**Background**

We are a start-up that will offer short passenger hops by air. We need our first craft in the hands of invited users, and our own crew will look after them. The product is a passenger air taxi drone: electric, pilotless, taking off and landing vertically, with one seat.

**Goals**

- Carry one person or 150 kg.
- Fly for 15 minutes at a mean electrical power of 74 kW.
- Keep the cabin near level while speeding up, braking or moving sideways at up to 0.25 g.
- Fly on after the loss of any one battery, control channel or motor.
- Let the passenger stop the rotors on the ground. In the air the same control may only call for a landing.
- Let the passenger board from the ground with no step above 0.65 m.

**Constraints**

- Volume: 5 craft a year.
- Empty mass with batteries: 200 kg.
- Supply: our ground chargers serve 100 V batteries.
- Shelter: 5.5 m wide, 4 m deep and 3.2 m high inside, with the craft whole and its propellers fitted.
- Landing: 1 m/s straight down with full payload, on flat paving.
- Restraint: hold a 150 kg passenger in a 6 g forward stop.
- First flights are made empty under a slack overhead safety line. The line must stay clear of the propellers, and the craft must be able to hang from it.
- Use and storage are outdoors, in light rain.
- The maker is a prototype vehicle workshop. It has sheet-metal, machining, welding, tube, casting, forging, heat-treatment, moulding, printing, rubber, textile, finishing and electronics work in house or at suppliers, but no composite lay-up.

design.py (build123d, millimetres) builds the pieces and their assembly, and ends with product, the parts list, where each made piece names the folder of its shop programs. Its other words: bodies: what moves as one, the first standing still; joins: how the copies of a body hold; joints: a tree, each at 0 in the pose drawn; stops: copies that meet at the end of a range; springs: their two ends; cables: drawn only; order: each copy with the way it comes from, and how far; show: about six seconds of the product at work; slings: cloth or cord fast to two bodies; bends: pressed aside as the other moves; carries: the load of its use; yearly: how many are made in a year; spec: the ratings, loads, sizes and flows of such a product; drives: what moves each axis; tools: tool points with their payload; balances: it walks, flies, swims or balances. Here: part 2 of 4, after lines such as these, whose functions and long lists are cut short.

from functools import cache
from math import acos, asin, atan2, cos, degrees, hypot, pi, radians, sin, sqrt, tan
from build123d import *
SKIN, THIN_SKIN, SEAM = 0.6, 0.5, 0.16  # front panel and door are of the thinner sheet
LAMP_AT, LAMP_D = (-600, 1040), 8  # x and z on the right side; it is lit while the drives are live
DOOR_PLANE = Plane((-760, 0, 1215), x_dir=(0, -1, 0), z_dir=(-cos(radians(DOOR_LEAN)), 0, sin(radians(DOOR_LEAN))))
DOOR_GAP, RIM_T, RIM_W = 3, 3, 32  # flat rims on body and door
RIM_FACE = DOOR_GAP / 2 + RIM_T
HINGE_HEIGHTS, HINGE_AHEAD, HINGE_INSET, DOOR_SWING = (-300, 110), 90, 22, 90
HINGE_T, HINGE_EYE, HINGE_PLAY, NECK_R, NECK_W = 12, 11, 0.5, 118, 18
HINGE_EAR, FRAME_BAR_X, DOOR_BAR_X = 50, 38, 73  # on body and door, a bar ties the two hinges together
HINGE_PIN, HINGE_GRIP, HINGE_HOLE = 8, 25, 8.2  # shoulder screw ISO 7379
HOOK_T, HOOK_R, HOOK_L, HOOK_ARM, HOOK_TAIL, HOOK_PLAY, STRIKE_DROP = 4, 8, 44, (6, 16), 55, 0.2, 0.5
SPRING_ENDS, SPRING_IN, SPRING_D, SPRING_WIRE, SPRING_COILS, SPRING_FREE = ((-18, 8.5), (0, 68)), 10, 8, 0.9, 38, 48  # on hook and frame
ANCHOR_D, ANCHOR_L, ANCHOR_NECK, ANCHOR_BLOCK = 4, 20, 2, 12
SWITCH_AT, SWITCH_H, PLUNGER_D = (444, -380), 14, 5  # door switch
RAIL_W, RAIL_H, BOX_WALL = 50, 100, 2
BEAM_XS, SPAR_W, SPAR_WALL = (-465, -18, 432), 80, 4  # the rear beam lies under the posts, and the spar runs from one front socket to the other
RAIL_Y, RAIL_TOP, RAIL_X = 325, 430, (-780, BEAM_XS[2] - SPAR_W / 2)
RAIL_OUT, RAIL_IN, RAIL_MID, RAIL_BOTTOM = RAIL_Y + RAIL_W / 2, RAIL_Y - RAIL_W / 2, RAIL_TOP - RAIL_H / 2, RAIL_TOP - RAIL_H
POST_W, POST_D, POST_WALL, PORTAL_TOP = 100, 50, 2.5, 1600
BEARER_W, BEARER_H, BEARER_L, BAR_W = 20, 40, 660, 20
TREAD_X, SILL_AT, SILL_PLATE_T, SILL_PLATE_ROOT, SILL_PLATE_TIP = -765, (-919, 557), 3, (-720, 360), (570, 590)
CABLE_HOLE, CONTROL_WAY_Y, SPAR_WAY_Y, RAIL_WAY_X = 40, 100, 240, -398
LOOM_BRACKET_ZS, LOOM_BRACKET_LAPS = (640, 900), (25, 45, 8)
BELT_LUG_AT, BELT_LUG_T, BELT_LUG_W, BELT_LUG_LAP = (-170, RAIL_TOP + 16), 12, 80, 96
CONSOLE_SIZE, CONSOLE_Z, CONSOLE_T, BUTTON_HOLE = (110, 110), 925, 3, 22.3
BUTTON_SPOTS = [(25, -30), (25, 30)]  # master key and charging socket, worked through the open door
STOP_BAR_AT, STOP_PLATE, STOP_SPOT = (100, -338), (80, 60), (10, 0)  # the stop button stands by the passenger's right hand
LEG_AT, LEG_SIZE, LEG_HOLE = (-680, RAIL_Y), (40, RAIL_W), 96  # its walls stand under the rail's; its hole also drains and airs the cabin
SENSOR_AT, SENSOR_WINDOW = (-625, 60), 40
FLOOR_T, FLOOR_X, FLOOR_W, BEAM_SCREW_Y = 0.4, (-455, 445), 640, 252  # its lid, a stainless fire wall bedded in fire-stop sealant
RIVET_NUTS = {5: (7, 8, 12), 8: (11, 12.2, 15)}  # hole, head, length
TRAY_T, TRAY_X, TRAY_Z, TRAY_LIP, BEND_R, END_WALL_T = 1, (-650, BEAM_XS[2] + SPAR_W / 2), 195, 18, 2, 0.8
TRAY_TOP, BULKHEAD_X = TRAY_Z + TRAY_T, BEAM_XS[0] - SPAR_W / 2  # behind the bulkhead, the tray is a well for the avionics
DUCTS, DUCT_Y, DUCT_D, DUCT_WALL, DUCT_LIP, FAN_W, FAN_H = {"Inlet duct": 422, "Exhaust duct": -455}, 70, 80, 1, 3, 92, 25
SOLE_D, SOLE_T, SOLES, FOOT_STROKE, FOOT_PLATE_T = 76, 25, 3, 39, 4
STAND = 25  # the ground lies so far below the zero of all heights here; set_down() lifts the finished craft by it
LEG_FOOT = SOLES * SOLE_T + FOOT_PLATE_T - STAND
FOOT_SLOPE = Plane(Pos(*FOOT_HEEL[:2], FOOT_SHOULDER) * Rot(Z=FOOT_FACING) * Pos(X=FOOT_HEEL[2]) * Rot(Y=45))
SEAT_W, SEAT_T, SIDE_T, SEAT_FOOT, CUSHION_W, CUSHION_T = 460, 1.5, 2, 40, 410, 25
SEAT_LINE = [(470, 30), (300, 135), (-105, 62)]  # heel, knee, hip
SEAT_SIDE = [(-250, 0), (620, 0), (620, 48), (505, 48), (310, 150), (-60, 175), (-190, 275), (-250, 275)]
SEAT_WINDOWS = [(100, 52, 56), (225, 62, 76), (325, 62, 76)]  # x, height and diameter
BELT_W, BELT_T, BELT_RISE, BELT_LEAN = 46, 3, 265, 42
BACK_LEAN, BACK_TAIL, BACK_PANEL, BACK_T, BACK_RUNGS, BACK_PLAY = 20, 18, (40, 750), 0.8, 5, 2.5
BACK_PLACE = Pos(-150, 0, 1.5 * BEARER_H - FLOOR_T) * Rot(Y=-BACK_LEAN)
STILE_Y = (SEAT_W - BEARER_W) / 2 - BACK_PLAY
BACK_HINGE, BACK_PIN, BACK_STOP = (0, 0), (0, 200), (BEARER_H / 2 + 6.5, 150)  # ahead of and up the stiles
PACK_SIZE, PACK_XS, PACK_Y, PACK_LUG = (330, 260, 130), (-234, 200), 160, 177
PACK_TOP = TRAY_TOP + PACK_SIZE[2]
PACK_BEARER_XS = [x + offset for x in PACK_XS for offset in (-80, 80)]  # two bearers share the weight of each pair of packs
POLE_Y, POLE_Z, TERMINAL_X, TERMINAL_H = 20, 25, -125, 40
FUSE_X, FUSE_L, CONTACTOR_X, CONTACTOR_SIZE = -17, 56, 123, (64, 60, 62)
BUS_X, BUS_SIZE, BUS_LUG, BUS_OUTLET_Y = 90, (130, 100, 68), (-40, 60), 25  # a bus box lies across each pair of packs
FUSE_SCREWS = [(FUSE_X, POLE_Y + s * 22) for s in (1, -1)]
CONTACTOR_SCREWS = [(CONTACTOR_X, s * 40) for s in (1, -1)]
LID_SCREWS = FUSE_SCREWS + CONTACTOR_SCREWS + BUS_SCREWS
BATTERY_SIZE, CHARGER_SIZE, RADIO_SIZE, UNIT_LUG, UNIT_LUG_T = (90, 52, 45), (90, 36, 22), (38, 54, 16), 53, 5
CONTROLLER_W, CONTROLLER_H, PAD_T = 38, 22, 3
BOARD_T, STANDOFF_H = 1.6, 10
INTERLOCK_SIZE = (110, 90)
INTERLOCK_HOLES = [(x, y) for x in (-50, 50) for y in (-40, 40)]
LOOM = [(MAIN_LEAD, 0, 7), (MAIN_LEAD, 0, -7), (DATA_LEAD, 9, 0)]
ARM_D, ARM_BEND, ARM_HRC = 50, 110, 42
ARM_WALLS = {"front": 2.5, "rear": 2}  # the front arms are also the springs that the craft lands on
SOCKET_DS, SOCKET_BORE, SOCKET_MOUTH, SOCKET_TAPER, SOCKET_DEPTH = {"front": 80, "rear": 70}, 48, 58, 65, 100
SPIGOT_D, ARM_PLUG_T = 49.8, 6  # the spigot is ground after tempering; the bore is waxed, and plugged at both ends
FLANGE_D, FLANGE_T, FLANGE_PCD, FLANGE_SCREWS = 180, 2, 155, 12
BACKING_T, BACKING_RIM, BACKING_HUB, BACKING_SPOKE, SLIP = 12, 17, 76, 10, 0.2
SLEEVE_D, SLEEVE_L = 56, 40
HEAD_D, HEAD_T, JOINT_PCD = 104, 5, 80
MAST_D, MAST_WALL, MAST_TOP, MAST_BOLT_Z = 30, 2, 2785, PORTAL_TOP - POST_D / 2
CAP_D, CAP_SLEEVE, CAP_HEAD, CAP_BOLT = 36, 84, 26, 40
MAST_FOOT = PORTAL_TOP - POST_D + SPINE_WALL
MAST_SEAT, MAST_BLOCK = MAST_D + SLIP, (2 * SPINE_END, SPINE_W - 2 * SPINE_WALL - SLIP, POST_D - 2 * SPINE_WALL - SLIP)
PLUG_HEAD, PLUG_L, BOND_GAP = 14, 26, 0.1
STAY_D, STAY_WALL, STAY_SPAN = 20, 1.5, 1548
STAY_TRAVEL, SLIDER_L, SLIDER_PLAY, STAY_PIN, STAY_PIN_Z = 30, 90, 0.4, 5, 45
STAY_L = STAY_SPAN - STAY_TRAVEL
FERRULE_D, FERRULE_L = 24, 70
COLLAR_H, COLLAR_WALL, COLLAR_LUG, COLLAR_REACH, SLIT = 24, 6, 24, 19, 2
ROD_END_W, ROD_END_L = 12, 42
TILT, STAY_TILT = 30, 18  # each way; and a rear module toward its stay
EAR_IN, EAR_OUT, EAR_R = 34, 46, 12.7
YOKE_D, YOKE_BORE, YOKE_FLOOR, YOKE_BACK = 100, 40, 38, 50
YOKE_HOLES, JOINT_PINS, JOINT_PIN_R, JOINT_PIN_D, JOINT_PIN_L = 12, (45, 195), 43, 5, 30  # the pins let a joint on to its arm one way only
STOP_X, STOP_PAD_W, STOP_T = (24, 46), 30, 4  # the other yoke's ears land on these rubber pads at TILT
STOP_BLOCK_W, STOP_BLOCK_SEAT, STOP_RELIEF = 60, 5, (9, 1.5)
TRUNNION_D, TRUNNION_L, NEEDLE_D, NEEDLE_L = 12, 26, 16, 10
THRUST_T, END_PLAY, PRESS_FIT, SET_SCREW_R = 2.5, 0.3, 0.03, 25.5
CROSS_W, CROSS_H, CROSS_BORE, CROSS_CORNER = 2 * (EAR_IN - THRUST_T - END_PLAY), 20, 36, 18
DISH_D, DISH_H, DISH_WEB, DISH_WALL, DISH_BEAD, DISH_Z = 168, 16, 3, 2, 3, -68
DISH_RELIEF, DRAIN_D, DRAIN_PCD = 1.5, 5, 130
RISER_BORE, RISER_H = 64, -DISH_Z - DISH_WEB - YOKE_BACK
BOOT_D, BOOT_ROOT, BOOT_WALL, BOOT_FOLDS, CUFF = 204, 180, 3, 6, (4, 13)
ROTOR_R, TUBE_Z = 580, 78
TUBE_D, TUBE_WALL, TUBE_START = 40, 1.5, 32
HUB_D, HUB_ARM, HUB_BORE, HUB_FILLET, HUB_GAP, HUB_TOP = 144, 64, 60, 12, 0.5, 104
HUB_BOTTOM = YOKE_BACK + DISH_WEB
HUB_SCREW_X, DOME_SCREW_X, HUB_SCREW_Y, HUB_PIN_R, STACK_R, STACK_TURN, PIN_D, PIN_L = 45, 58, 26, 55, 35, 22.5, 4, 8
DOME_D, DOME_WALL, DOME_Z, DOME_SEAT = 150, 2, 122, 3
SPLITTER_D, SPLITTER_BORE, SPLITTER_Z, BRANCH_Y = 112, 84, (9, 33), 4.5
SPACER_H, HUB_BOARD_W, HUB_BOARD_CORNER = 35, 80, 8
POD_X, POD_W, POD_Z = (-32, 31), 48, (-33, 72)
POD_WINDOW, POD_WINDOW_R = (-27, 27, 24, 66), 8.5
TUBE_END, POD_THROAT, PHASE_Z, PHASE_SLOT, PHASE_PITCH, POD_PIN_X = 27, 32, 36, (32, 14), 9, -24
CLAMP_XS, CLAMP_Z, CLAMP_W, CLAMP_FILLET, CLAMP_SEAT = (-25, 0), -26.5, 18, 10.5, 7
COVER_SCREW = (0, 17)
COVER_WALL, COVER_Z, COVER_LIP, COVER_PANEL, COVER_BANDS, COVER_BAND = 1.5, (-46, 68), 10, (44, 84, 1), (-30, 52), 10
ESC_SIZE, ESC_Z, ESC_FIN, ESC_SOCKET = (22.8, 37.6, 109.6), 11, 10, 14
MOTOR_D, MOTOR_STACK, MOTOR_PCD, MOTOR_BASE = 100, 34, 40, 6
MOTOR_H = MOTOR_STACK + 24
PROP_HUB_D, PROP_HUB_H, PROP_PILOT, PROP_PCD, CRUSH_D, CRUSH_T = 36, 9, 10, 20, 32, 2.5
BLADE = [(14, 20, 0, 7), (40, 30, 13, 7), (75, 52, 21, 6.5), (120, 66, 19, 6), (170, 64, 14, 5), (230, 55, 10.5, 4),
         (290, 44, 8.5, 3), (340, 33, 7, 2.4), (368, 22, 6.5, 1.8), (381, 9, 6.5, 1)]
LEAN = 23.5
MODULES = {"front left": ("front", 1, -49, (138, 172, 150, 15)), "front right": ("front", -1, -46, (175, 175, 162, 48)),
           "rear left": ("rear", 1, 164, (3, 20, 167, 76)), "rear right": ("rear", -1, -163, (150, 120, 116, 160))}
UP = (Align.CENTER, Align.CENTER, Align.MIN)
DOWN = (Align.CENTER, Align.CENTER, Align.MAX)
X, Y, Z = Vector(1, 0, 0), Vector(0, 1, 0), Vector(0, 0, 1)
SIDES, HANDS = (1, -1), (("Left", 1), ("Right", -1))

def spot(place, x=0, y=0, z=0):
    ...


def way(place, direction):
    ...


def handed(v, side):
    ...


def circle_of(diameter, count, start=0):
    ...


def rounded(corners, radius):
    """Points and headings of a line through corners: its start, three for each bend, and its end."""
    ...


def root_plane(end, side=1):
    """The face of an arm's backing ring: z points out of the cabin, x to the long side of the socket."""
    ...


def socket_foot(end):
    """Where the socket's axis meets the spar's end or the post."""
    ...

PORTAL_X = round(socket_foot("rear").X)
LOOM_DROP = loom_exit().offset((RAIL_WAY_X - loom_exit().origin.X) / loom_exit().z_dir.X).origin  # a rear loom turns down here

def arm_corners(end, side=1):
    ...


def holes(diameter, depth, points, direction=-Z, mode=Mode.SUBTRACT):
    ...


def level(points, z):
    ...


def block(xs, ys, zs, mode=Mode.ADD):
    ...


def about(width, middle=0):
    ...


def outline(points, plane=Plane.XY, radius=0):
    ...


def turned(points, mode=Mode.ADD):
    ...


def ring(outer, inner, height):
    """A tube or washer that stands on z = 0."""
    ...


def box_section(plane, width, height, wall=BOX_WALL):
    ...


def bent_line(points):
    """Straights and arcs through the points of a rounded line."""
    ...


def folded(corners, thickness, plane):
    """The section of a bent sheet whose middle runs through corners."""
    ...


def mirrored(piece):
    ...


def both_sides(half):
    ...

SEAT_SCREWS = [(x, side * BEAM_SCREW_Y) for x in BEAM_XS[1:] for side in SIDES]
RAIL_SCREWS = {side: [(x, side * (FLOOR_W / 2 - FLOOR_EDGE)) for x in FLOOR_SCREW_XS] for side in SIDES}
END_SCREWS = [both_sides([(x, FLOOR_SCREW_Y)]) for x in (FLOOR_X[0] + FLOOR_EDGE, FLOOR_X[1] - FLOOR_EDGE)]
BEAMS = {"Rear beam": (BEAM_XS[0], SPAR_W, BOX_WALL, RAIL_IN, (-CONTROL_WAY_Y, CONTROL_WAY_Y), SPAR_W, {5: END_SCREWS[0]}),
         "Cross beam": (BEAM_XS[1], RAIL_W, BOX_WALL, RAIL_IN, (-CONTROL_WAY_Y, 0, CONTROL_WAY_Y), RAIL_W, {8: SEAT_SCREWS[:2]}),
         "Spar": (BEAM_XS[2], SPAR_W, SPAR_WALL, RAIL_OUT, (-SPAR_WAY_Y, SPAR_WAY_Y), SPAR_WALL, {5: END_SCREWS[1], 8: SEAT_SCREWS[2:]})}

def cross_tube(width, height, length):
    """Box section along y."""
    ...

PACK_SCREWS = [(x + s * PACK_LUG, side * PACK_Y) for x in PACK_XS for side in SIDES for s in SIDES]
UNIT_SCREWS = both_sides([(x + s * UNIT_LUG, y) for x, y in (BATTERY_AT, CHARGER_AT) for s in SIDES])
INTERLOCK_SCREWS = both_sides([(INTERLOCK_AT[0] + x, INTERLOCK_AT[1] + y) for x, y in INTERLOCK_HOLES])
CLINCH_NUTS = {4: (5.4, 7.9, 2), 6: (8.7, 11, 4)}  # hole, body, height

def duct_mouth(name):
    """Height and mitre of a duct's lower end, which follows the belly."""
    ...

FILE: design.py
def duct(name):
    height, mitre = duct_mouth(name)
    with BuildPart() as part:
        add(ring(DUCT_D, DUCT_D - 2 * DUCT_WALL, TRAY_TOP))
        split(bisect_by=Plane(Pos(Z=height) * Rot(Y=-mitre)), keep=Keep.TOP)
    return part.part


def make_inlet_duct():
    return duct("Inlet duct")


def make_exhaust_duct():
    return duct("Exhaust duct")


FLOOR_SCREWS = RAIL_SCREWS[1] + RAIL_SCREWS[-1] + END_SCREWS[0] + END_SCREWS[1]


def make_floor():
    (rear, front), post = FLOOR_X, (PORTAL_X + POST_W / 2 + 6, RAIL_IN - 6)
    with BuildPart() as part:
        extrude(outline(both_sides([(rear, post[1]), post, (post[0], FLOOR_W / 2), (front, FLOOR_W / 2)]), radius=5), FLOOR_T)
        holes(9, FLOOR_T, SEAT_SCREWS, Z)
        holes(5.5, FLOOR_T, FLOOR_SCREWS, Z)
    return part.part


def button_plate(size, spots):
    with BuildPart() as part:
        with BuildSketch():
            RectangleRounded(*size, 8)
        extrude(amount=CONSOLE_T)
        holes(BUTTON_HOLE, CONSOLE_T, spots, Z)  # IEC 60947-5-1, 22 mm
    return part.part


def make_console():
    return button_plate(CONSOLE_SIZE, BUTTON_SPOTS)


def make_stop_plate():
    return button_plate(STOP_PLATE, [STOP_SPOT])


# ================================================================ seat
def make_seat():
    with BuildPart() as part:
        extrude(folded(SEAT_LINE, SEAT_T, Plane.XZ.offset(SEAT_W / 2)), SEAT_W, dir=Y)
    return part.part


def seat_web(bottom):
    """The upright of a seat side, from the height bottom up."""
    with BuildSketch() as web:
        add(outline([(x, bottom) for x, _ in SEAT_SIDE[:2]] + SEAT_SIDE[2:]))
        fillet(web.vertices().sort_by(Axis.Y)[2:], 15)
        for x, height, diameter in SEAT_WINDOWS:
            with Locations((x, height)):
                Circle(diameter / 2, mode=Mode.SUBTRACT)
        with Locations(*[(p.X, p.Z) for p in (spot(BACK_PLACE, x, 0, z) for x, z in (BACK_HINGE, BACK_PIN, BACK_STOP))]):
            Circle(HINGE_HOLE / 2 + 0.1, mode=Mode.SUBTRACT)
    return web.sketch


@cache
def make_left_seat_side():
    (rear, _), (front, _) = SEAT_SIDE[:2]
    wall = SEAT_W / 2 + SIDE_T / 2
    with BuildPart() as part:
        extrude(folded([(wall, 20), (wall, SIDE_T / 2), (wall + SEAT_FOOT, SIDE_T / 2)], SIDE_T, Plane.YZ.offset(rear)), front - rear, dir=X)
        extrude(Plane.XZ.offset(-SEAT_W / 2) * seat_web(20), SIDE_T, dir=Y)
        holes(9, SIDE_T, SEAT_SCREWS[::2], Z)
    return part.part


def make_right_seat_side():
    return mirrored(make_left_seat_side())


def make_back_stile():
    with BuildPart() as part:
        extrude(box_section(Plane.XY.offset(-BACK_TAIL), BEARER_H, BEARER_W), BACK_TAIL + BACK_PANEL[1])
        holes(HINGE_HOLE, BEARER_W, [(x, -BEARER_W / 2, z) for x, z in (BACK_HINGE, BACK_PIN)], Y)
    return part.part


def make_back_rung():
    return cross_tube(BAR_W, BAR_W, 2 * STILE_Y - BEARER_W)


def make_back_panel():
    with BuildPart() as part:
        extrude(outline(both_sides([(x, STILE_Y) for x in BACK_PANEL]), radius=5), BACK_T)
    return part.part


def cushion(length):
    with BuildPart() as part:
        with BuildSketch():
            RectangleRounded(length, CUSHION_W, 30)
        extrude(amount=CUSHION_T)
    return part.part


def make_seat_cushion():
    return cushion(370)


def make_back_cushion():
    return cushion(660)


# ================================================================ arms, stays and mast
def arm(end, side):
    path = rounded(arm_corners(end, side), ARM_BEND)
    with BuildPart() as part:
        with BuildSketch(Plane(path[0][0], z_dir=path[0][1])):
            Circle(ARM_D / 2)
            Circle(ARM_D / 2 - ARM_WALLS[end], mode=Mode.SUBTRACT)
        sweep(path=Wire(bent_line([p for p, _ in path])))
        with Locations(root_plane(end, side).offset(-SOCKET_DEPTH)):
            add(ring(ARM_D + 2, SPIGOT_D, SOCKET_DEPTH), mode=Mode.SUBTRACT)
    return part.part


def make_front_left_arm():
    return arm("front", 1)


def make_front_right_arm():
    return arm("front", -1)


def make_rear_left_arm():
    return arm("rear", 1)


def make_rear_right_arm():
    return arm("rear", -1)


def make_root_flange():
    with BuildPart() as part:
        add(ring(FLANGE_D, ARM_D + SLIP, FLANGE_T))
        holes(9, FLANGE_T, circle_of(FLANGE_PCD, FLANGE_SCREWS), Z)
    return part.part


JOINT_PIN_SPOTS = [circle_of(2 * JOINT_PIN_R, 1, angle)[0] for angle in JOINT_PINS]
JOINT_PIN_HOLE = JOINT_PIN_D + 0.1


def make_head_flange():
    with BuildPart() as part:
        add(ring(HEAD_D, ARM_D + SLIP, HEAD_T))
        holes(9, HEAD_T, circle_of(JOINT_PCD, 4), Z)
        holes(JOINT_PIN_HOLE, HEAD_T, JOINT_PIN_SPOTS, Z)
    return part.part


def make_arm_sleeve():
    return ring(SLEEVE_D, ARM_D + SLIP, SLEEVE_L)


def make_arm_plug():
    """Set in sealant, it keeps water out of an arm, and holds the loom off the tube's edge. The front arms' narrower bore squeezes it."""
    with BuildPart() as part:
        Cylinder(ARM_D / 2 - ARM_WALLS["rear"], ARM_PLUG_T, align=UP)
        for diameter, *at in LOOM:
            holes(diameter, ARM_PLUG_T, [at], Z)
    return part.part


def make_mast():
    with BuildPart() as part:
        add(ring(MAST_D, MAST_D - 2 * MAST_WALL, MAST_TOP - MAST_FOOT))
        holes(8.2, MAST_D, [(0, -MAST_D / 2, MAST_BOLT_Z - MAST_FOOT)], Y)
        holes(6.2, MAST_D, [(0, -MAST_D / 2, MAST_TOP - CAP_BOLT - MAST_FOOT)], Y)
    return part.part


def make_mast_cap():
    """A sleeve over the mast's top, bonded and cross-bolted."""
    r, seat = CAP_D / 2, MAST_SEAT / 2
    with BuildPart() as part:
        turned([(0, 0), (seat, 0), (seat, 0.5 - CAP_SLEEVE), (seat + 0.5, -CAP_SLEEVE), (r, -CAP_SLEEVE), (r, CAP_HEAD - 2), (r - 2, CAP_HEAD), (0, CAP_HEAD)])
        holes(12, CAP_HEAD, [(0, 0, CAP_HEAD)])
        holes(6.2, CAP_D, [(0, -r, -CAP_BOLT)], Y)
    return part.part


def plug_profile(length=PLUG_L, play=BOND_GAP):
    head, spigot = STAY_D / 2, STAY_D / 2 - STAY_WALL - play / 2
    return [(spigot - 0.8, -length), (spigot, 0.8 - length), (spigot, 0), (head, 0), (head, PLUG_HEAD - 2), (head - 2, PLUG_HEAD)]


def make_stay_plug():
    """Bonded into the tube's end and tapped; the inner end of the bore is opened out."""
    with BuildPart() as part:
        turned([(0, -PLUG_L), *plug_profile(), (0, PLUG_HEAD)])
        holes(8, PLUG_HEAD + PLUG_L, [(0, 0, PLUG_HEAD)])
        holes(11, 16, [(0, 0, -PLUG_L)], Z)
    return part.part


def slider_slot():
    with BuildSketch(Plane.XZ) as slot:
        with Locations((0, -STAY_PIN_Z - STAY_TRAVEL / 2)):
            SlotCenterToCenter(STAY_TRAVEL - 1, STAY_PIN + 1, rotation=90)
    return slot.sketch


def make_stay_slider():
    with BuildPart() as part:
        turned([(0, -SLIDER_L), *plug_profile(SLIDER_L, SLIDER_PLAY), (0, PLUG_HEAD)])
        holes(8, 24, [(0, 0, PLUG_HEAD)])
        holes(6.8, 28, [(0, 0, PLUG_HEAD)])
        extrude(slider_slot(), STAY_D, both=True, mode=Mode.SUBTRACT)
    return part.part


def make_stay():
    with BuildPart() as part:
        add(ring(STAY_D, STAY_D - 2 * STAY_WALL, STAY_L))
        holes(STAY_PIN, STAY_D, [(0, -STAY_D / 2, STAY_PIN_Z)], Y)
    return part.part


def make_stay_ferrule():
    return ring(FERRULE_D, STAY_D + SLIP, FERRULE_L)


def collar_plan(tube, lugs):
    """A ring with one lug or two; a lug's pinch bolt also carries the stay's rod end."""
    with BuildSketch() as plan:
        Circle(tube / 2 + COLLAR_WALL)
        with PolarLocations(0, lugs):
            Rectangle(tube / 2 + COLLAR_REACH + 9, COLLAR_LUG, align=(Align.MIN, Align.CENTER))
        fillet(plan.vertices().filter_by(lambda v: abs(v.Y) > 1).sort_by_distance((0, 0, 0))[:2 * lugs], 6.5)
        fillet(plan.vertices().sort_by_distance((0, 0, 0))[-2 * lugs:], 2)
    return plan.sketch


def make_arm_collar():
    """One of two like halves."""
    bolt = ARM_D / 2 + COLLAR_REACH
    with BuildPart() as part:
        extrude(collar_plan(ARM_D, 2), COLLAR_H / 2, both=True)
        Cylinder(ARM_D / 2, COLLAR_H, mode=Mode.SUBTRACT)
        block(about(200), (SLIT / 2, 100), about(COLLAR_H), Mode.INTERSECT)
        holes(8.5, COLLAR_LUG, [(bolt, 0, 0)], Y)
        holes(8, COLLAR_LUG, [(-bolt, 0, 0)], Y)
    return part.part


def make_mast_collar():
    bolt = MAST_D / 2 + COLLAR_REACH
    with BuildPart() as part:
        extrude(collar_plan(MAST_D, 1), COLLAR_H / 2, both=True)
        Cylinder(MAST_D / 2, COLLAR_H, mode=Mode.SUBTRACT)
        block((0, 100), about(SLIT), about(COLLAR_H), Mode.SUBTRACT)
        holes(8.5, COLLAR_LUG, [(bolt, 0, 0)], Y)
        holes(8, COLLAR_LUG, [(bolt, 0, 0)], -Y)
    return part.part


# ================================================================ universal joint
STOP_SCREWS = both_sides(circle_of(JOINT_PCD, 1, 360 / YOKE_HOLES))


def make_yoke():
    """Four of its tapped holes take the screws of arm or hub, as the joint is clocked."""
    with BuildPart() as part:
        with Locations((0, 0, -YOKE_BACK)):
            add(ring(YOKE_D, YOKE_BORE, YOKE_BACK - YOKE_FLOOR))
        with BuildSketch(Plane.XZ.offset(EAR_IN), Plane.XZ.offset(-EAR_OUT)):
            Circle(EAR_R)
            Rectangle(2 * EAR_R, YOKE_FLOOR, align=(Align.CENTER, Align.MAX))
        extrude(amount=EAR_OUT - EAR_IN)
        with Locations(*[Plane(Y * (side * EAR_OUT), z_dir=Y * side) for side in SIDES]):  # R6 seats for HK1210 cups
            CounterSinkHole((NEEDLE_D - PRESS_FIT) / 2, NEEDLE_D / 2 + 0.5, EAR_OUT, 90)
        holes(8, 15, level(circle_of(JOINT_PCD, YOKE_HOLES), -YOKE_BACK), Z)
        holes(6.8, 19, level(circle_of(JOINT_PCD, 2, 90), -YOKE_BACK), Z)
        holes(JOINT_PIN_HOLE, YOKE_BACK - YOKE_FLOOR, level(JOINT_PIN_SPOTS, -YOKE_BACK), Z)
    return part.part


def make_cross():
    """Hollow, so that the leads run straight through the pivot."""
    with BuildPart() as part:
        with BuildSketch() as plan:
            Rectangle(CROSS_W, CROSS_W)
            chamfer(plan.vertices(), CROSS_CORNER)
            Circle(CROSS_BORE / 2, mode=Mode.SUBTRACT)
        extrude(amount=CROSS_H / 2, both=True)
        chamfer(part.edges().filter_by(GeomType.CIRCLE), 1)
        with Locations(*[Plane(d * (CROSS_W / 2), z_dir=d) for d in (X, Y, -X, -Y)]):
            CounterSinkHole((TRUNNION_D - PRESS_FIT) / 2, TRUNNION_D / 2 + 0.5, CROSS_W / 2, 90)
        holes(4, CROSS_H / 2, level(circle_of(2 * SET_SCREW_R, 4), CROSS_H / 2))
    return part.part


def make_stop_pad():
    with BuildPart() as part:
        with BuildSketch():
            with Locations((sum(STOP_X) / 2, 0)):
                RectangleRounded(STOP_X[1] - STOP_X[0], STOP_PAD_W, 3)
        extrude(amount=STOP_T)
    return part.part


def stop_wedge():
    lean = radians(STAY_TILT)
    return outline([(x, -YOKE_FLOOR) for x in STOP_X] + [(x, -x * tan(lean) - EAR_R / cos(lean)) for x in STOP_X[::-1]], Plane.XZ)


def make_stop_block():
    """At STAY_TILT the round of the module yoke's ear lies along its slope, however the other axis stands."""
    with BuildPart() as part:
        extrude(stop_wedge(), STOP_BLOCK_W / 2, both=True)
        holes(8.5, YOKE_FLOOR, level(STOP_SCREWS, 0))
        holes(15, YOKE_FLOOR - STOP_BLOCK_SEAT, level(STOP_SCREWS, 0))
        holes(*STOP_RELIEF, [(JOINT_PCD / 2, 0, -YOKE_FLOOR)], Z)  # clears the tip of the arm's screw
    return part.part


def make_riser():
    with BuildPart() as part:
        add(ring(YOKE_D, RISER_BORE, RISER_H))
        holes(9, RISER_H, circle_of(JOINT_PCD, 4), Z)
        holes(JOINT_PIN_D, RISER_H, JOINT_PIN_SPOTS, Z)
        holes(DRAIN_D, YOKE_D, [(0, 0, DRAIN_D)], X - Y)
    return part.part


def dish_profile():
    r = DISH_D / 2
    return [(HEAD_D / 2, 0), (HEAD_D / 2 + DISH_RELIEF, DISH_RELIEF), (r - 0.5, DISH_RELIEF), (r, DISH_RELIEF + 0.5),
            (r, DISH_H - DISH_BEAD), (r + 1, DISH_H - DISH_BEAD + 1), (r + 1, DISH_H - 1), (r, DISH_H)]


def make_boot_dish():
    """One cuff of the bellows is drawn tight behind its bead."""
    inside = DISH_D / 2 - DISH_WALL
    with BuildPart() as part:
        turned([(YOKE_BORE / 2, 0), *dish_profile(), (inside, DISH_H), (inside, DISH_WEB), (YOKE_BORE / 2, DISH_WEB)])
        holes(9, DISH_WEB, circle_of(JOINT_PCD, 4), Z)
        holes(JOINT_PIN_HOLE, DISH_WEB, JOINT_PIN_SPOTS, Z)
        holes(DRAIN_D, DISH_WEB, circle_of(DRAIN_PCD, 4, 45), Z)
    return part.part


def make_bellows():
    """Bent by LEAN about y."""
    low, high, seat = DISH_Z + DISH_H, HUB_BOTTOM - DISH_H, DISH_D / 2
    count = 2 * BOOT_FOLDS
    hoops = [(DISH_Z + CUFF[0], seat, 0), (DISH_Z + CUFF[1], seat, 0), (low - 1, seat + 3, 0)]
    hoops += [(low + (high - low) * k / count, (BOOT_D if k % 2 else BOOT_ROOT) / 2 - BOOT_WALL, k / count) for k in range(1, count)]
    hoops += [(high + 1, seat + 3, 1), (HUB_BOTTOM - CUFF[1], seat, 1), (HUB_BOTTOM - CUFF[0], seat, 1)]
    with BuildPart() as part:
        for wall, mode in ((BOOT_WALL, Mode.ADD), (0, Mode.SUBTRACT)):
            for z, radius, share in hoops:
                place = Rot(Y=LEAN * share) * Pos(Z=z)
                if 0 < share < 1:
                    place = Pos(Z * (low * (1 - share)) + spot(Rot(Y=LEAN), z=high) * share) * Rot(Y=LEAN * share)
                with BuildSketch(Plane(place)):
                    Circle(radius + wall)
            loft(ruled=True, mode=mode)
    return part.part


# ================================================================ module: the tubes run along x and y of hub and dome
HUB_SCREWS, DOME_SCREWS = [[tuple(spot(Rot(Z=90 * k), x, side * HUB_SCREW_Y))[:2] for k in range(4) for side in SIDES] for x in (HUB_SCREW_X, DOME_SCREW_X)]
STACK_SCREWS = circle_of(2 * STACK_R, 4, STACK_TURN)


def hub_plan():
    with BuildSketch() as plan:
        Rectangle(2 * HUB_D, HUB_ARM)
        Rectangle(HUB_ARM, 2 * HUB_D)
        fillet(plan.vertices().sort_by_distance((0, 0, 0))[:4], HUB_FILLET)
        Circle(HUB_D / 2, mode=Mode.INTERSECT)
    return plan.sketch


def hub_half(bottom, top):
    with BuildPart() as part:
        extrude(Pos(Z=bottom) * hub_plan(), top - bottom)
        holes(HUB_BORE, top - bottom, [(0, 0, top)])
        for direction in (X, Y):
            holes(TUBE_D, 2 * HUB_D, [Z * TUBE_Z - direction * HUB_D], direction)
        holes(8.5, top - bottom, level(circle_of(JOINT_PCD, 4, 45), top))
    return part.part

def make_hub_base():
    with BuildPart() as part:
        add(hub_half(HUB_BOTTOM, TUBE_Z - HUB_GAP / 2))
        holes(5, 13, level(HUB_SCREWS, TUBE_Z - HUB_GAP / 2))
        holes(4.2, TUBE_Z, level(HUB_SCREWS, TUBE_Z))
        holes(PIN_D, TUBE_Z, level(circle_of(2 * HUB_PIN_R, 4), TUBE_Z))
    return part.part


def make_hub_cap():
    with BuildPart() as part:
        add(hub_half(TUBE_Z + HUB_GAP / 2, HUB_TOP))
        holes(5.5, HUB_TOP, level(HUB_SCREWS, HUB_TOP))
        holes(5, 11, level(DOME_SCREWS, HUB_TOP))
        holes(4.2, 14, level(DOME_SCREWS, HUB_TOP))
        holes(3, 7, level(STACK_SCREWS, HUB_TOP))
        holes(2.5, 8.5, level(STACK_SCREWS, HUB_TOP))
    return part.part


def dome_section(radius):
    with BuildSketch(Plane.XZ) as section:
        with BuildLine():
            Polyline((0, DOME_Z + radius), (0, HUB_BOTTOM + 1), (radius, HUB_BOTTOM + 1), (radius, DOME_Z))
            CenterArc((0, DOME_Z), radius, 0, 90)
        make_face()
    return section.sketch


def make_dome():
    with BuildPart() as wells:
        holes(14, DOME_D, level(DOME_SCREWS, HUB_TOP), Z, Mode.ADD)
        revolve(dome_section(DOME_D / 2 - DOME_WALL / 2), Axis.Z, mode=Mode.INTERSECT)
    with BuildPart() as part:
        revolve(dome_section(DOME_D / 2), Axis.Z)
        revolve(dome_section(DOME_D / 2 - DOME_WALL), Axis.Z, mode=Mode.SUBTRACT)
        add(wells.part)
        holes(10, DOME_D, level(DOME_SCREWS, HUB_TOP + DOME_SEAT), Z)
        holes(5.5, DOME_SEAT, level(DOME_SCREWS, HUB_TOP), Z)
        for plane in (Plane.XZ, Plane.YZ):  # arches over the tubes
            with BuildSketch(plane):
                with Locations((0, TUBE_Z - TUBE_D / 2)):
                    SlotCenterToCenter(TUBE_D, TUBE_D + 1, rotation=90)
            extrude(amount=DOME_D, both=True, mode=Mode.SUBTRACT)
    return part.part


def make_rotor_tube():
    """Along x from the module's centre; a pin at each end clocks it."""
    with BuildPart() as part:
        with BuildSketch(Plane.YZ.offset(TUBE_START)):
            Circle(TUBE_D / 2)
            Circle(TUBE_D / 2 - TUBE_WALL, mode=Mode.SUBTRACT)
        extrude(amount=ROTOR_R + TUBE_END - TUBE_START)
        holes(PIN_D + 0.1, TUBE_D, [(HUB_PIN_R, 0, 0)])
        holes(PIN_D + 0.1, TUBE_D, [(ROTOR_R + POD_PIN_X, 0, 0)], Y)
    return part.part


def pod_window():
    x0, x1, z0, z1 = POD_WINDOW
    return outline([(x0, z0), (x1, z0), (x1, z1), (x0, z1)], Plane.XZ, POD_WINDOW_R)


def pod_section():
    """Square under the motor; below, a thin hoop with a lug, which the clamp screws draw shut."""
    with BuildSketch(Plane.YZ.offset(POD_X[0])) as section:
        Circle(POD_W / 2)
        Rectangle(CLAMP_W, -POD_Z[0], align=(Align.CENTER, Align.MAX))
        fillet(section.vertices().group_by(Axis.Y)[1], CLAMP_FILLET)
        Rectangle(POD_W, POD_Z[1], align=(Align.CENTER, Align.MIN))
    return section.sketch


def phase_slot():
    with BuildSketch(Plane.YZ.offset(POD_X[0])) as slot:
        with Locations((0, PHASE_Z)):
            SlotOverall(*PHASE_SLOT)
    return slot.sketch


def make_pod():
    side, clamps = POD_W / 2, [(x, POD_W / 2, CLAMP_Z) for x in CLAMP_XS]
    with BuildPart() as part:
        extrude(pod_section(), POD_X[1] - POD_X[0])
        extrude(pod_window(), side, both=True, mode=Mode.SUBTRACT)
        with Locations(Plane((POD_X[0], 0, 0), z_dir=-X)):
            CounterSinkHole(TUBE_D / 2, TUBE_D / 2 + 1, TUBE_END - POD_X[0], 90)
        holes(POD_THROAT, 100, [(POD_X[0], 0, 0)], X)
        extrude(phase_slot(), 100, mode=Mode.SUBTRACT)
        block(POD_X, about(SLIT), (POD_Z[0], 0), Mode.SUBTRACT)
        holes(9, side - CLAMP_SEAT, clamps, -Y)
        holes(5.5, side, clamps, -Y)
        holes(5, POD_W, clamps, -Y)
        holes(5.5, 10, level(circle_of(MOTOR_PCD, 4, 45), POD_Z[1]))
        holes(9, POD_WINDOW[3] - POD_Z[0], level(circle_of(MOTOR_PCD, 4, 45), POD_Z[0]), Z)  # the motor's screws and their driver pass here
        holes(PIN_D, 10, [(POD_PIN_X, side, 0)], -Y)
        for s in SIDES:
            holes(3, 7.5, [(COVER_SCREW[0], s * side, COVER_SCREW[1])], Y * -s)
            holes(2.5, 10, [(COVER_SCREW[0], s * side, COVER_SCREW[1])], Y * -s)
    return part.part


def make_pod_cover():
    """Slides on from below and closes the pod's window. Two bands hold the speed controller, whose fins and flanks lie bare in the downwash."""
    (near, face), (bottom, top), (depth, width, _), (*panel, rise) = POD_X, COVER_Z, ESC_SIZE, COVER_PANEL
    wall, across, floor = COVER_WALL + SLIP, POD_W + 2 * COVER_WALL, bottom + COVER_WALL
    with BuildPart() as part:
        block((near - wall, face + wall), about(across), COVER_Z)
        with BuildSketch(Plane.XY.offset(bottom)):
            with Locations((sum(POD_X) / 2, 0)):
                RectangleRounded(face - near + 2 * COVER_LIP, across, 5)
        extrude(amount=COVER_WALL)
        with BuildSketch(Plane.XZ.offset(across / 2), Plane.XZ.offset(-across / 2 - rise)):
            with Locations((sum(POD_X) / 2, ESC_Z)):
                RectangleRounded(*panel, 8)
        extrude(amount=rise)
        for height in COVER_BANDS:
            block((face, face + depth + wall), about(width + 2 * wall), about(COVER_BAND, height))
        block((near - SLIP, face + SLIP), about(POD_W), (floor, top), Mode.SUBTRACT)
        block((face, face + depth + SLIP), about(width + 2 * SLIP), (floor, top), Mode.SUBTRACT)
        with BuildSketch(Plane.YZ.offset(near)):  # notch for the tube and the phase leads
            with Locations((0, top)):
                SlotCenterToCenter(2 * top, TUBE_D + 1, rotation=90)
        extrude(amount=-wall, mode=Mode.SUBTRACT)
        holes(3.4, 2 * POD_W, [(COVER_SCREW[0], POD_W, COVER_SCREW[1])], -Y)
    return part.part


def make_crush_plate():
    with BuildPart() as part:
        add(ring(CRUSH_D, 6, CRUSH_T))
        holes(4.5, CRUSH_T, circle_of(PROP_PCD, 4, 45), Z)
    return part.part


def make_hub_board():
    with BuildPart() as part:
        with BuildSketch() as plan:
            Rectangle(HUB_BOARD_W, HUB_BOARD_W)
            chamfer(plan.vertices(), HUB_BOARD_CORNER)
        extrude(amount=BOARD_T)
        holes(3.2, BOARD_T, circle_of(2 * STACK_R, 4, 45), Z)
    return part.part


def make_interlock_board():
    with BuildPart() as part:
        Box(*INTERLOCK_SIZE, BOARD_T, align=UP)
        holes(3.2, BOARD_T, INTERLOCK_HOLES, Z)
    return part.part


def make_damping_pad():
    with BuildPart() as part:
        with BuildSketch():
            RectangleRounded(CONTROLLER_W - 2, CONTROLLER_W - 2, 4)
        extrude(amount=PAD_T)
    return part.part


# ================================================================ bought units
def make_motor_base():
    top = MOTOR_BASE + MOTOR_STACK
    with BuildPart() as part:
        turned([(7.55, 0), (MOTOR_D / 2 - 4, 0), (MOTOR_D / 2 - 1, 3), (MOTOR_D / 2 - 1, MOTOR_BASE), (25, MOTOR_BASE), (25, top), (7.55, top)])
        holes(5, 12, circle_of(MOTOR_PCD, 4, 45), Z)
    return part.part


def make_motor_winding():
    with BuildPart() as part:
        with BuildSketch(Plane.XY.offset(MOTOR_BASE)):
            Circle(29)
            with PolarLocations(36, 18):
                Rectangle(17, 8)
            Circle(25, mode=Mode.SUBTRACT)
        extrude(amount=MOTOR_STACK)
    return part.part


def make_motor_bell():
    r, top = MOTOR_D / 2, MOTOR_BASE + MOTOR_STACK
    with BuildPart() as part:
        turned([(0, 2), (7.5, 2), (7.5, top + 0.1), (12, top + 0.1), (12, top + 5), (20, top + 5), (r - 4.5, top + 1), (r - 4.5, 9), (r, 9), (r, top + 1),
                (r - 3, top + 4), (20, top + 10), (15, top + 10), (15, MOTOR_H), (PROP_PILOT / 2 - 0.03, MOTOR_H), (PROP_PILOT / 2 - 0.03, MOTOR_H + 6),
                (0, MOTOR_H + 6)])
        with BuildSketch(Plane.XY.offset(top - 2)):  # cooling windows between five spokes
            Circle(r - 3.5)
            Circle(21, mode=Mode.SUBTRACT)
            with PolarLocations(r / 2, 5):
                Rectangle(r, 9, mode=Mode.SUBTRACT)
        extrude(amount=20, mode=Mode.SUBTRACT)
        holes(4, 11, level(circle_of(PROP_PCD, 4, 45), MOTOR_H))
    return part.part


def blade_section(radius, chord, angle, thickness):
    plane = Plane((radius, 0, PROP_HUB_H / 2), x_dir=(0, cos(radians(angle)), sin(radians(angle))), z_dir=X)
    nose = min(chord / 2, 0.3 * chord + 4)
    with BuildSketch(plane) as section:
        with BuildLine():
            for rise in (0.62, -0.38):
                Bezier((nose, 0), (nose - 0.03 * chord, 1.5 * rise * thickness), (nose - 0.5 * chord, 1.15 * rise * thickness), (nose - chord, 0))
        make_face()
    return section.sketch


@cache
def make_anticlockwise_propeller():
    with BuildPart() as blade:
        loft([blade_section(*station) for station in BLADE])
    with BuildPart() as part:
        Cylinder(PROP_HUB_D / 2, PROP_HUB_H, align=UP, rotation=(0, 0, 90))
        with PolarLocations(0, 2):
            add(blade.part)
        holes(PROP_PILOT, PROP_HUB_H, [(0, 0, 0)], Z)
        holes(4.2, PROP_HUB_H, circle_of(PROP_PCD, 4, 45), Z)
    return part.part


def make_clockwise_propeller():
    return mirrored(make_anticlockwise_propeller())


def make_speed_controller():
    depth, width, height = ESC_SIZE
    with BuildPart() as part:
        block((0, depth), about(width), about(height))
        for y in range(-15, 16, 6):
            block((depth - ESC_FIN, depth), about(4, y), about(height), Mode.SUBTRACT)
        with BuildSketch(Plane.YZ):  # the motor's socket stands in the pod's window
            with Locations((0, PHASE_Z - ESC_Z)):
                SlotOverall(*(size - 2 for size in PHASE_SLOT))
        extrude(amount=-ESC_SOCKET)
    return part.part


def case(length, width, height, radius=3):
    with BuildPart() as part:
        with BuildSketch():
            RectangleRounded(length, width, radius)
        extrude(amount=height)
    return part.part


def lugged_case(size, screws, hole, thickness):
    """A case on a foot strip that runs between its two screws."""
    with BuildPart() as part:
        add(case(*size))
        with BuildSketch():
            SlotCenterPoint((Vector(screws[0]) + Vector(screws[1])) / 2, screws[0], 3 * hole)
        extrude(amount=thickness)
        holes(hole, thickness, screws, Z)
    return part.part


def make_flight_controller():
    return case(CONTROLLER_W, CONTROLLER_W, CONTROLLER_H)


def make_power_splitter():
    """A ring on four feet: the leads come up through its middle and enter terminals that are tightened from above."""
    (low, top), middle = SPLITTER_Z, (SPLITTER_D + SPLITTER_BORE) / 4
    with BuildPart() as part:
        with BuildSketch():
            with PolarLocations(STACK_R + 3, 4, STACK_TURN):
                Rectangle(14, 8)
        extrude(amount=top)
        holes(SPLITTER_BORE, top - BOARD_T, [(0, 0, top)])
        with Locations((0, 0, low)):
            add(ring(SPLITTER_D, SPLITTER_BORE, top - low))
        holes(3.2, BOARD_T, STACK_SCREWS, Z)
        holes(10, 4, level(circle_of(2 * middle, 2, 45), top))
        holes(6, 4, [spot(Rot(Z=90 * k), middle, side * BRANCH_Y, top) for k in range(4) for side in SIDES])
    return part.part


def make_drive_pack():
    length, _, height = PACK_SIZE
    with BuildPart() as part:
        add(lugged_case(PACK_SIZE, circle_of(2 * PACK_LUG, 2), 6.6, 8))
        block((5 - length / 2, TERMINAL_X), about(70), (height, height + TERMINAL_H))  # terminals and service plug
        holes(5, 10, level(LID_SCREWS, height))
    return part.part


def make_fuse():
    return lugged_case((FUSE_L, 28, TERMINAL_H), [(0, y - POLE_Y) for _, y in FUSE_SCREWS], 5.5, 4)


def make_contactor():
    return lugged_case(CONTACTOR_SIZE, [(0, y) for _, y in CONTACTOR_SCREWS], 5.5, 4)


def make_bus_box():
    return lugged_case(BUS_SIZE, both_sides([BUS_LUG]), 5.5, 4)


def make_control_battery():
    return lugged_case(BATTERY_SIZE, circle_of(2 * UNIT_LUG, 2), 4.5, UNIT_LUG_T)


def make_charger():
    return lugged_case(CHARGER_SIZE, circle_of(2 * UNIT_LUG, 2), 4.5, UNIT_LUG_T)


def make_bay_fan():
    with BuildPart() as part:
        add(case(FAN_W, FAN_W, FAN_H, 5))
        holes(FAN_W - 4, FAN_H, [(0, 0, FAN_H)])
        holes(4.4, FAN_H, circle_of(82.5 * sqrt(2), 4, 45), Z)
        Cylinder(17, FAN_H - 2, align=UP)
        with PolarLocations(0, 2, 45, 180):
            Box(FAN_W, 4, 3, align=UP)
    return part.part


def make_radio_aerial():
    r = SENSOR_WINDOW / 2 - BOND_GAP
    with BuildPart() as part:
        turned([(0, -22), (6, -22), (6, -4), (r, -4), (r, 0), (25, 0), (25, 4), (16, 8), (13, 46), (9, 50), (0, 50)])
    return part.part


def make_armed_lamp():
    r = (LAMP_D - BOND_GAP) / 2
    with BuildPart() as part:
        turned([(0, -20), (r, -20), (r, 0), (6, 0), (6, 2), (3, 5), (0, 5)])
    return part.part


def make_radio():
    return case(*RADIO_SIZE)


def make_satellite_receiver():
    with BuildPart() as part:
        Cylinder(25, 14, align=UP)
        chamfer(part.edges().group_by(Axis.Z)[-1], 3)
    return part.part


def make_range_sensor():
    with BuildPart() as part:
        add(case(40, 30, 16))
        holes(13, 22, circle_of(16, 2), Z, Mode.ADD)
    return part.part


def make_door_switch():
    """It makes in the last millimetre, where the hook drops; its plunger is drawn pressed in"""
    with BuildPart() as part:
        add(case(12, 30, SWITCH_H, 2))
        Cylinder(PLUNGER_D / 2, RIM_T + DOOR_GAP, align=DOWN)
    return part.part


def make_stop_button():
    with BuildPart() as part:
        turned([(0, -45), (10, -45), (10, -13), (11, -13), (11, 0), (27, 0), (30, 42), (28.5, 42), (25.5, 2), (14.75, 2), (14.75, 11), (9, 11), (9, 20),
                (20, 20), (20, 32), (13, 39), (0, 39)])
    return part.part


def make_arming_key():
    with BuildPart() as part:
        turned([(0, -45), (10, -45), (10, -13), (11, -13), (11, 0), (15, 0), (15, 7.5), (13.5, 9), (0, 9)])
        block(about(20), about(2.5), (9, 42))
    return part.part


def make_charging_socket():
    with BuildPart() as part:
        turned([(0, -45), (10, -45), (10, -13), (11, -13), (11, 0), (15, 0), (15, 3), (12.5, 3), (12.5, 14), (10.5, 14), (10.5, 4), (9, 4), (9, 12), (0, 12)])
        holes(2, 8, level(circle_of(12, 8), 12))
    return part.part


def make_button_nut():
    return ring(29, 22, 6)


def grommet(panel, bundle=((CABLE_HOLE - 8, 0, 0),)):
    """Open, or pierced for a bundle, whose cables it seals and grips. Its tapered barb lets it be pushed in from one side."""
    r, lip, barb, flange = CABLE_HOLE / 2, 4, 1.5, 2.2
    with BuildPart() as part:
        turned([(0, flange), (r + lip, flange), (r + lip, 0), (r, 0), (r, -panel), (r + barb, -panel), (r - 0.5, -panel - flange), (0, -panel - flange)])
        for diameter, x, y in bundle:
            holes(diameter, panel + 2 * flange, [(x, y, flange)])
    return part.part


def end_plug(width, height):
    with BuildPart() as part:
        Box(width, height, 5, align=UP)
        extrude(box_section(Plane.XY, width - 2 * BOX_WALL + PRESS_FIT, height - 2 * BOX_WALL + PRESS_FIT), -13)
    return part.part


def make_lap_belt():
    lug, lap = RAIL_OUT + BELT_LUG_T, SEAT_W / 2 + 10
    inner, outer = [[(lug + t, -20), (lug + t, 45), (lap + t, BELT_RISE + t)] for t in (0, BELT_T)]
    with BuildPart() as part:
        extrude(outline(inner + [(0, BELT_RISE), (0, BELT_RISE + BELT_T)] + outer[::-1], Plane.YZ), BELT_W / 2, both=True)
        mirror(about=Plane.XZ)
        block(about(BELT_W + 10), about(70), (BELT_RISE - 3, BELT_RISE + 10))
        holes(11, 4 * lug, [(0, 2 * lug, 0)], -Y)
    return part.part


def make_rod_end():
    with BuildPart() as part:
        Cylinder(12, 9, rotation=(90, 0, 0))
        Cylinder(5.5, ROD_END_W, rotation=(90, 0, 0))
        Cylinder(4, ROD_END_L, align=DOWN)
        Cylinder(4.03, ROD_END_W, rotation=(90, 0, 0), mode=Mode.SUBTRACT)
    return part.part


def make_tether_eye():
    with BuildPart() as part:
        Cylinder(15, 10, align=UP)
        Cylinder(6, 20.5, align=DOWN)
        with Locations((0, 0, 27.5)):
            Torus(21, 6, rotation=(90, 0, 0))
    return part.part


def make_needle_bearing():
    return ring(NEEDLE_D, TRUNNION_D + 0.04, NEEDLE_L)


def make_thrust_washer():
    return ring(24, 13, THRUST_T)


def rivet_nut(thread):
    hole, head, length = RIVET_NUTS[thread]
    r, bore = hole / 2, thread / 2
    with BuildPart() as part:
        turned([(bore + 0.5, 0), (head / 2, 0), (r, r - head / 2), (r, -length), (bore, -length), (bore, -6), (bore + 0.5, -6)])
    return part.part


def clinch_nut(thread):
    hole, body, height = CLINCH_NUTS[thread]
    with BuildPart() as part:
        turned([(thread / 2, -0.9), (hole / 2, -0.9), (hole / 2, 0), (body / 2, 0), (body / 2, height), (thread / 2, height)])
    return part.part


def make_board_spacer():
    with BuildPart() as part:
        with BuildSketch():
            RegularPolygon(2.75, 6, major_radius=False)
        extrude(amount=SPACER_H)
        Cylinder(1.5, 6, align=DOWN)
        holes(3, 8, [(0, 0, SPACER_H)])
    return part.part


CAP_HEADS = {3: (5.5, 2.5), 4: (7, 3), 5: (8.5, 4), 6: (10, 5), 8: (13, 6), 10: (16, 8)}  # ISO 4762: head, key
BUTTON_HEADS = {3: (5.7, 2), 4: (7.6, 2.5), 8: (14, 5), 10: (17.5, 6)}  # ISO 7380: head, key


def screw(d, length, button=False):
    head, key = (BUTTON_HEADS if button else CAP_HEADS)[d]
    height = 0.55 * d if button else d
    crown = [(head / 2, 0.15 * height), (0.42 * head, 0.6 * height), (0.65 * key, height)] if button else [(head / 2, 0.9 * d), (0.45 * head, d)]
    with BuildPart() as part:
        turned([(0, -length), (d / 2, -length), (d / 2, 0), (head / 2, 0), *crown, (0, height)])
        with BuildSketch(Plane.XY.offset(height)):
            RegularPolygon(key / 2, 6, major_radius=False)
        extrude(amount=-0.55 * height, mode=Mode.SUBTRACT)
    return part.part


def make_hinge_pin():
    with BuildPart() as part:
        turned([(0, -HINGE_GRIP - 11), (3, -HINGE_GRIP - 11), (3, -HINGE_GRIP), (HINGE_PIN / 2, -HINGE_GRIP), (HINGE_PIN / 2, 0), (6.5, 0), (6.5, 5.5), (0, 5.5)])
        with BuildSketch(Plane.XY.offset(5.5)):
            RegularPolygon(2, 6, major_radius=False)
        extrude(amount=-3.3, mode=Mode.SUBTRACT)
    return part.part


def make_seat_pin():
    with BuildPart() as part:
        turned([(0, -HINGE_GRIP - 8), (3, -HINGE_GRIP - 8), (HINGE_PIN / 2, -HINGE_GRIP - 7), (HINGE_PIN / 2, 0), (6, 0), (6, 3), (4, 3), (4, 21.5), (0, 21.5)])
        with BuildSketch(Plane.XY.offset(2.5)):
            SlotOverall(40, 15)
        extrude(amount=15)
    return part.part


def make_spring_anchor():
    r, (low, high) = ANCHOR_D / 2, about(1.4, ANCHOR_L - ANCHOR_NECK)
    with BuildPart() as part:
        turned([(0, 0), (r - 0.4, 0), (r, 0.4), (r, low), (r - 0.6, low), (r - 0.6, high), (r, high), (r, ANCHOR_L), (0, ANCHOR_L)])
    return part.part


def make_stay_pin():
    with BuildPart() as part:
        add(dowel(STAY_PIN, STAY_D))
        holes(STAY_PIN - 2, STAY_D, [(0, 0, STAY_D)])
    return part.part


def make_set_screw():
    with BuildPart() as part:
        turned([(0, -4), (1.5, -4), (2, -3.5), (2, 0), (0, 0)])
        with BuildSketch():
            RegularPolygon(1, 6, major_radius=False)
        extrude(amount=-1.5, mode=Mode.SUBTRACT)
    return part.part


def nut(d, flats, height):
    with BuildPart() as part:
        with BuildSketch():
            RegularPolygon(flats / 2, 6, major_radius=False)
            Circle(d / 2, mode=Mode.SUBTRACT)
        extrude(amount=height)
    return part.part


def dowel(d, length):
    with BuildPart() as part:
        Cylinder(d / 2, length, align=UP)
        chamfer(part.edges().filter_by(GeomType.CIRCLE), d / 10)
    return part.part


# ================================================================ fitting: each copy's place, body, joins and step of assembly
PLACES, BODIES, JOINS, ORDER, JOINTS, STOPS, DRIVES, BENDS, CABLES = {}, {"cabin": []}, [], [], [], [], [], [], []
ORIGIN = Location()


def fit(steps, piece, places, source=None, body="cabin", **joins):
    """One step: copies of a piece arrive from source (a move or a list of moves), and are joined as the keywords say."""
    names = []
    for place in places if isinstance(places, list) else [places]:
        PLACES.setdefault(piece, []).append(place.location if isinstance(place, Plane) else place)
        names.append(f"{piece}-{len(PLACES[piece])}")
    BODIES.setdefault(body, []).extend(names)
    JOINS.extend([name, other, kind] for kind, others in joins.items() for other in others for name in names)
    steps.append(step(names, source))
    return names


def step(names, source):
    if isinstance(source, Vector):
        return {"put": names, "from": source.normalized(), "travel": round(source.length)}
    return {"put": names, **({} if source is None else {"in_place" if isinstance(source, str) else "path": source})}


def fit_group(steps, name, members, source):
    steps += [{"group": name, "steps": members}, step([f"@{name}"], source)]


def spread(place, points, z, flipped=False):
    return [place * Pos(x, y, z) * Rot(X=180 * flipped) for x, y in points]


def hinge(name, on, moves, at, axis, **more):
    JOINTS.append({"name": name, "type": "hinge", "on": on, "moves": moves, "at": at, "axis": axis, **more})


def through_front(lift):
    return [Z * lift, X * 1700]


def through_door(lift):
    return [Z * lift, X * -1800]


def fit_frame():
    """TIG-welded in a jig that holds the four sockets, which are bored afterwards."""
    rails = fit(ORDER, "Left rail", ORIGIN)
    beams = fit(ORDER, "Rear beam", ORIGIN, Y * -50, weld=rails) + fit(ORDER, "Cross beam", ORIGIN, Y * -50, weld=rails)
    rails = rails + fit(ORDER, "Right rail", ORIGIN, Y * -50, weld=beams)
    spar = fit(ORDER, "Spar", ORIGIN, X * 50, weld=rails)
    fit(ORDER, "Spar plate", Pos(BEAM_XS[2] + SPAR_W / 2, 0, RAIL_MID), X * 50, weld=spar)
    posts = [fit(ORDER, "Post", Pos(PORTAL_X, side * RAIL_Y) * Rot(Z=90 - 90 * side), Z * 50, weld=[rail])[0] for side, rail in zip(SIDES, rails)]
    roof = fit(ORDER, "Roof beam", Pos(PORTAL_X, 0, MAST_BOLT_Z), Z * 80, weld=posts)
    fit(ORDER, "Spine", Pos(Z=MAST_BOLT_Z), X * 50, weld=roof)
    for (name, (end, side, _, _)), carrier in zip(MODULES.items(), 2 * spar + posts):
        root, (x, _, z), front = root_plane(end, side), socket_foot(end), end == "front"
        seat = Plane((round(x), side * RAIL_OUT, round(z)), x_dir=Z, z_dir=Y * side)
        pad = fit(ORDER, "Socket pad" if front else "Post pad", seat, Y * (side * 30), weld=[carrier])
        socket = fit(ORDER, f"{end if front else name} socket".capitalize(), root, root.z_dir * 60, weld=pad)
        fit(ORDER, "Backing ring", root.offset(-BACKING_T), root.z_dir * 30, weld=socket)
    for side, rail, post in zip(SIDES, rails, posts):
        fit(ORDER, "Loom bracket", [turned_over(Plane(Pos(LOOM_DROP.X, LOOM_DROP.Y, z)), BOX_WALL, side) for z in LOOM_BRACKET_ZS], X * 30, weld=[post])
        lug = Plane((BELT_LUG_AT[0], RAIL_OUT + BELT_LUG_T, BELT_LUG_AT[1]), x_dir=X, z_dir=-Y)
        fit(ORDER, "Belt lug", turned_over(lug, BELT_LUG_T, side), Y * (side * 30), weld=[rail])
        fit(ORDER, "Sill plate", turned_over(Plane.XZ.offset(-RAIL_IN), SILL_PLATE_T, side), X * -100, weld=[rail])
    fit(ORDER, "Sill", Pos(SILL_AT[0], 0, SILL_AT[1]), Z * 60, weld=SILL_PLATES)
    fit(ORDER, "Console", CONSOLE, X * -20, weld=posts[1:])
    upright = fit(ORDER, "Cross bar", Pos(*STOP_BAR_AT, RAIL_TOP + SEAT_W / 2) * Rot(X=90), Z * 30, weld=rails[1:])
    fit(ORDER, "Stop plate", STOP_PANEL, X * -20, weld=upright)
    fit(ORDER, "Bearer", Pos(TREAD_X, 0, RAIL_TOP + BEARER_H / 2), Z * 50, weld=rails)
    tray = fit(ORDER, "Battery tray", ORIGIN, Z * -40, weld=rails + spar)
    fit(ORDER, "Bulkhead", Plane.YZ.offset(BULKHEAD_X), X * -500, weld=tray + beams[:1])
    fit(ORDER, "End wall", Plane.YZ.offset(TRAY_X[0]), X * -350, weld=tray)
    fit(ORDER, "End wall", Plane.YZ.offset(TRAY_X[1] - END_WALL_T), X * 50, weld=tray + spar)
    fit(ORDER, "Bearer", [Pos(x, 0, TRAY_Z - BEARER_H / 2) for x in PACK_BEARER_XS], Z * -50, weld=tray)
    fit(ORDER, "Mast block", Pos(Z=MAST_FOOT), X * 70)
    for carrier, nuts in zip(rails + beams + spar, [{5: RAIL_SCREWS[side]} for side in SIDES] + [sizes[-1] for sizes in BEAMS.values()]):
        for thread, points in nuts.items():
            fit(ORDER, f"Rivet nut M{thread}", spread(ORIGIN, points, RAIL_TOP), Z * 20, crimp=[carrier])
    for thread, points in ((6, PACK_SCREWS), (4, UNIT_SCREWS)):
        fit(ORDER, f"Clinch nut M{thread}", spread(ORIGIN, points, TRAY_Z, True), Z * -10, press=tray)
    fit(ORDER, "Standoff", spread(ORIGIN, INTERLOCK_SCREWS, TRAY_Z), Z * -15, press=tray)
    for k, x in enumerate(PACK_BEARER_XS):
        for side in SIDES:
            mouth = Plane((x, side * BEARER_L / 2, TRAY_Z - BEARER_H / 2), x_dir=X, z_dir=Y * side)
            fit(ORDER, "Bearer plug", mouth, Y * (side * 20), press=[f"Bearer-{k + 2}"])


def turned_over(plane, thickness, side):
    """A flat piece of the left side serves the right side upside down."""
    if side > 0:
        return plane
    return Plane(handed(plane.offset(thickness).origin, side), x_dir=handed(plane.x_dir, side), z_dir=-handed(plane.z_dir, side))


def hinge_bar(x, side):
    """On the front of the body's rim (1), or the back of the door's (-1)."""
    middle = (HINGES[1].position - HINGES[0].position).length / 2
    return HINGES[0] * Pos(x, side * (RIM_FACE + BAR_W / 2) - HINGE_AHEAD, middle) * Rot(X=90)


def plug_hinge_bar(steps, bar, place, away, body):
    for side in SIDES:
        mouth = Plane(spot(place, y=side * SEAT_W / 2), x_dir=way(place, X), z_dir=way(place, Y * side))
        fit(steps, "Bar plug", mouth, [mouth.z_dir * 14, mouth.x_dir * 200, away], body, press=bar)

def fit_shell():
    """The panels are bedded on the backing rings and TIG-welded edge to edge; the arms' flanges will clamp them."""
    shells = []
    for k, (piece, end, side) in enumerate([("Left tub", "front", 1), ("Right tub", "front", -1), ("Left side", "rear", 1), ("Right side", "rear", -1)]):
        neighbours = [shells[n] for n in ([], [0], [0], [1, 2])[k]]
        shells += fit(ORDER, piece, ORIGIN, [root_plane(end, side).z_dir * 25, Y * (side * 650)], weld=neighbours, glue=[f"Backing ring-{k + 1}"])
    for hand, side in HANDS:
        fit(ORDER, "Leg", Pos(LEG_AT[0], side * LEG_AT[1], LEG_FOOT), Z * -340, weld=[f"{hand} rail-1"])
        for piece, x in DUCTS.items():  # a bead of sealant closes the gap round each in the tub
            fit(ORDER, piece, Pos(x, side * DUCT_Y), Z * -200, weld=["Battery tray-1"])
    group = []
    frame = fit(group, "Door frame", DOOR_PLANE.offset(-RIM_FACE))
    fit(group, "Latch block", LATCH, DOOR_PLANE.z_dir * -30, weld=frame)
    fit(group, "Anchor block", HOOK * Pos(*SPRING_ENDS[1], -HOOK_PLAY - ANCHOR_BLOCK), DOOR_PLANE.z_dir * -30, weld=frame)
    fit_group(ORDER, "door frame", group, DOOR_PLANE.z_dir * 60)
    JOINS.extend([frame[0], shell, "weld"] for shell in shells + SILL_PLATES)
    group = []
    bar = fit(group, "Cross bar", hinge_bar(FRAME_BAR_X, 1), weld=frame)
    brackets = [place * Pos(Z=-side * (HINGE_T + HINGE_PLAY) - HINGE_T / 2) for place, side in zip(HINGES, SIDES)]
    fit(group, "Hinge bracket", brackets, DOOR_PLANE.z_dir * -150, weld=bar)
    fit_group(ORDER, "hinge bar", group, [DOOR_PLANE.z_dir * -5, way(HINGES[0], X * 300), DOOR_PLANE.z_dir * 600])
    for k, (hand, side) in enumerate(HANDS):
        foot = fit(ORDER, f"{hand} foot", ORIGIN, Z * -340, weld=[shells[k]])
        fit(ORDER, "Foot cap", turned_over(FOOT_SLOPE, SKIN, side), handed(FOOT_SLOPE.z_dir + FOOT_SLOPE.x_dir, side) * 30, weld=foot)
        leg = Pos(LEG_AT[0], side * LEG_AT[1], -STAND)
        above = fit(ORDER, "Foot plate", leg * Pos(Z=SOLES * SOLE_T), Z * -60, weld=[f"Leg-{k + 1}"])
        for n in range(SOLES)[::-1]:
            above = fit(ORDER, "Sole", leg * Pos(Z=n * SOLE_T), Z * -60, glue=above)


def pack_place(end, side):
    return Pos(PACK_XS[end == "front"], side * PACK_Y, PACK_TOP) * Rot(Z=180 * (end == "front"))


def well_place(at, side, height=0):
    return Pos(at[0], side * at[1], TRAY_TOP + height)
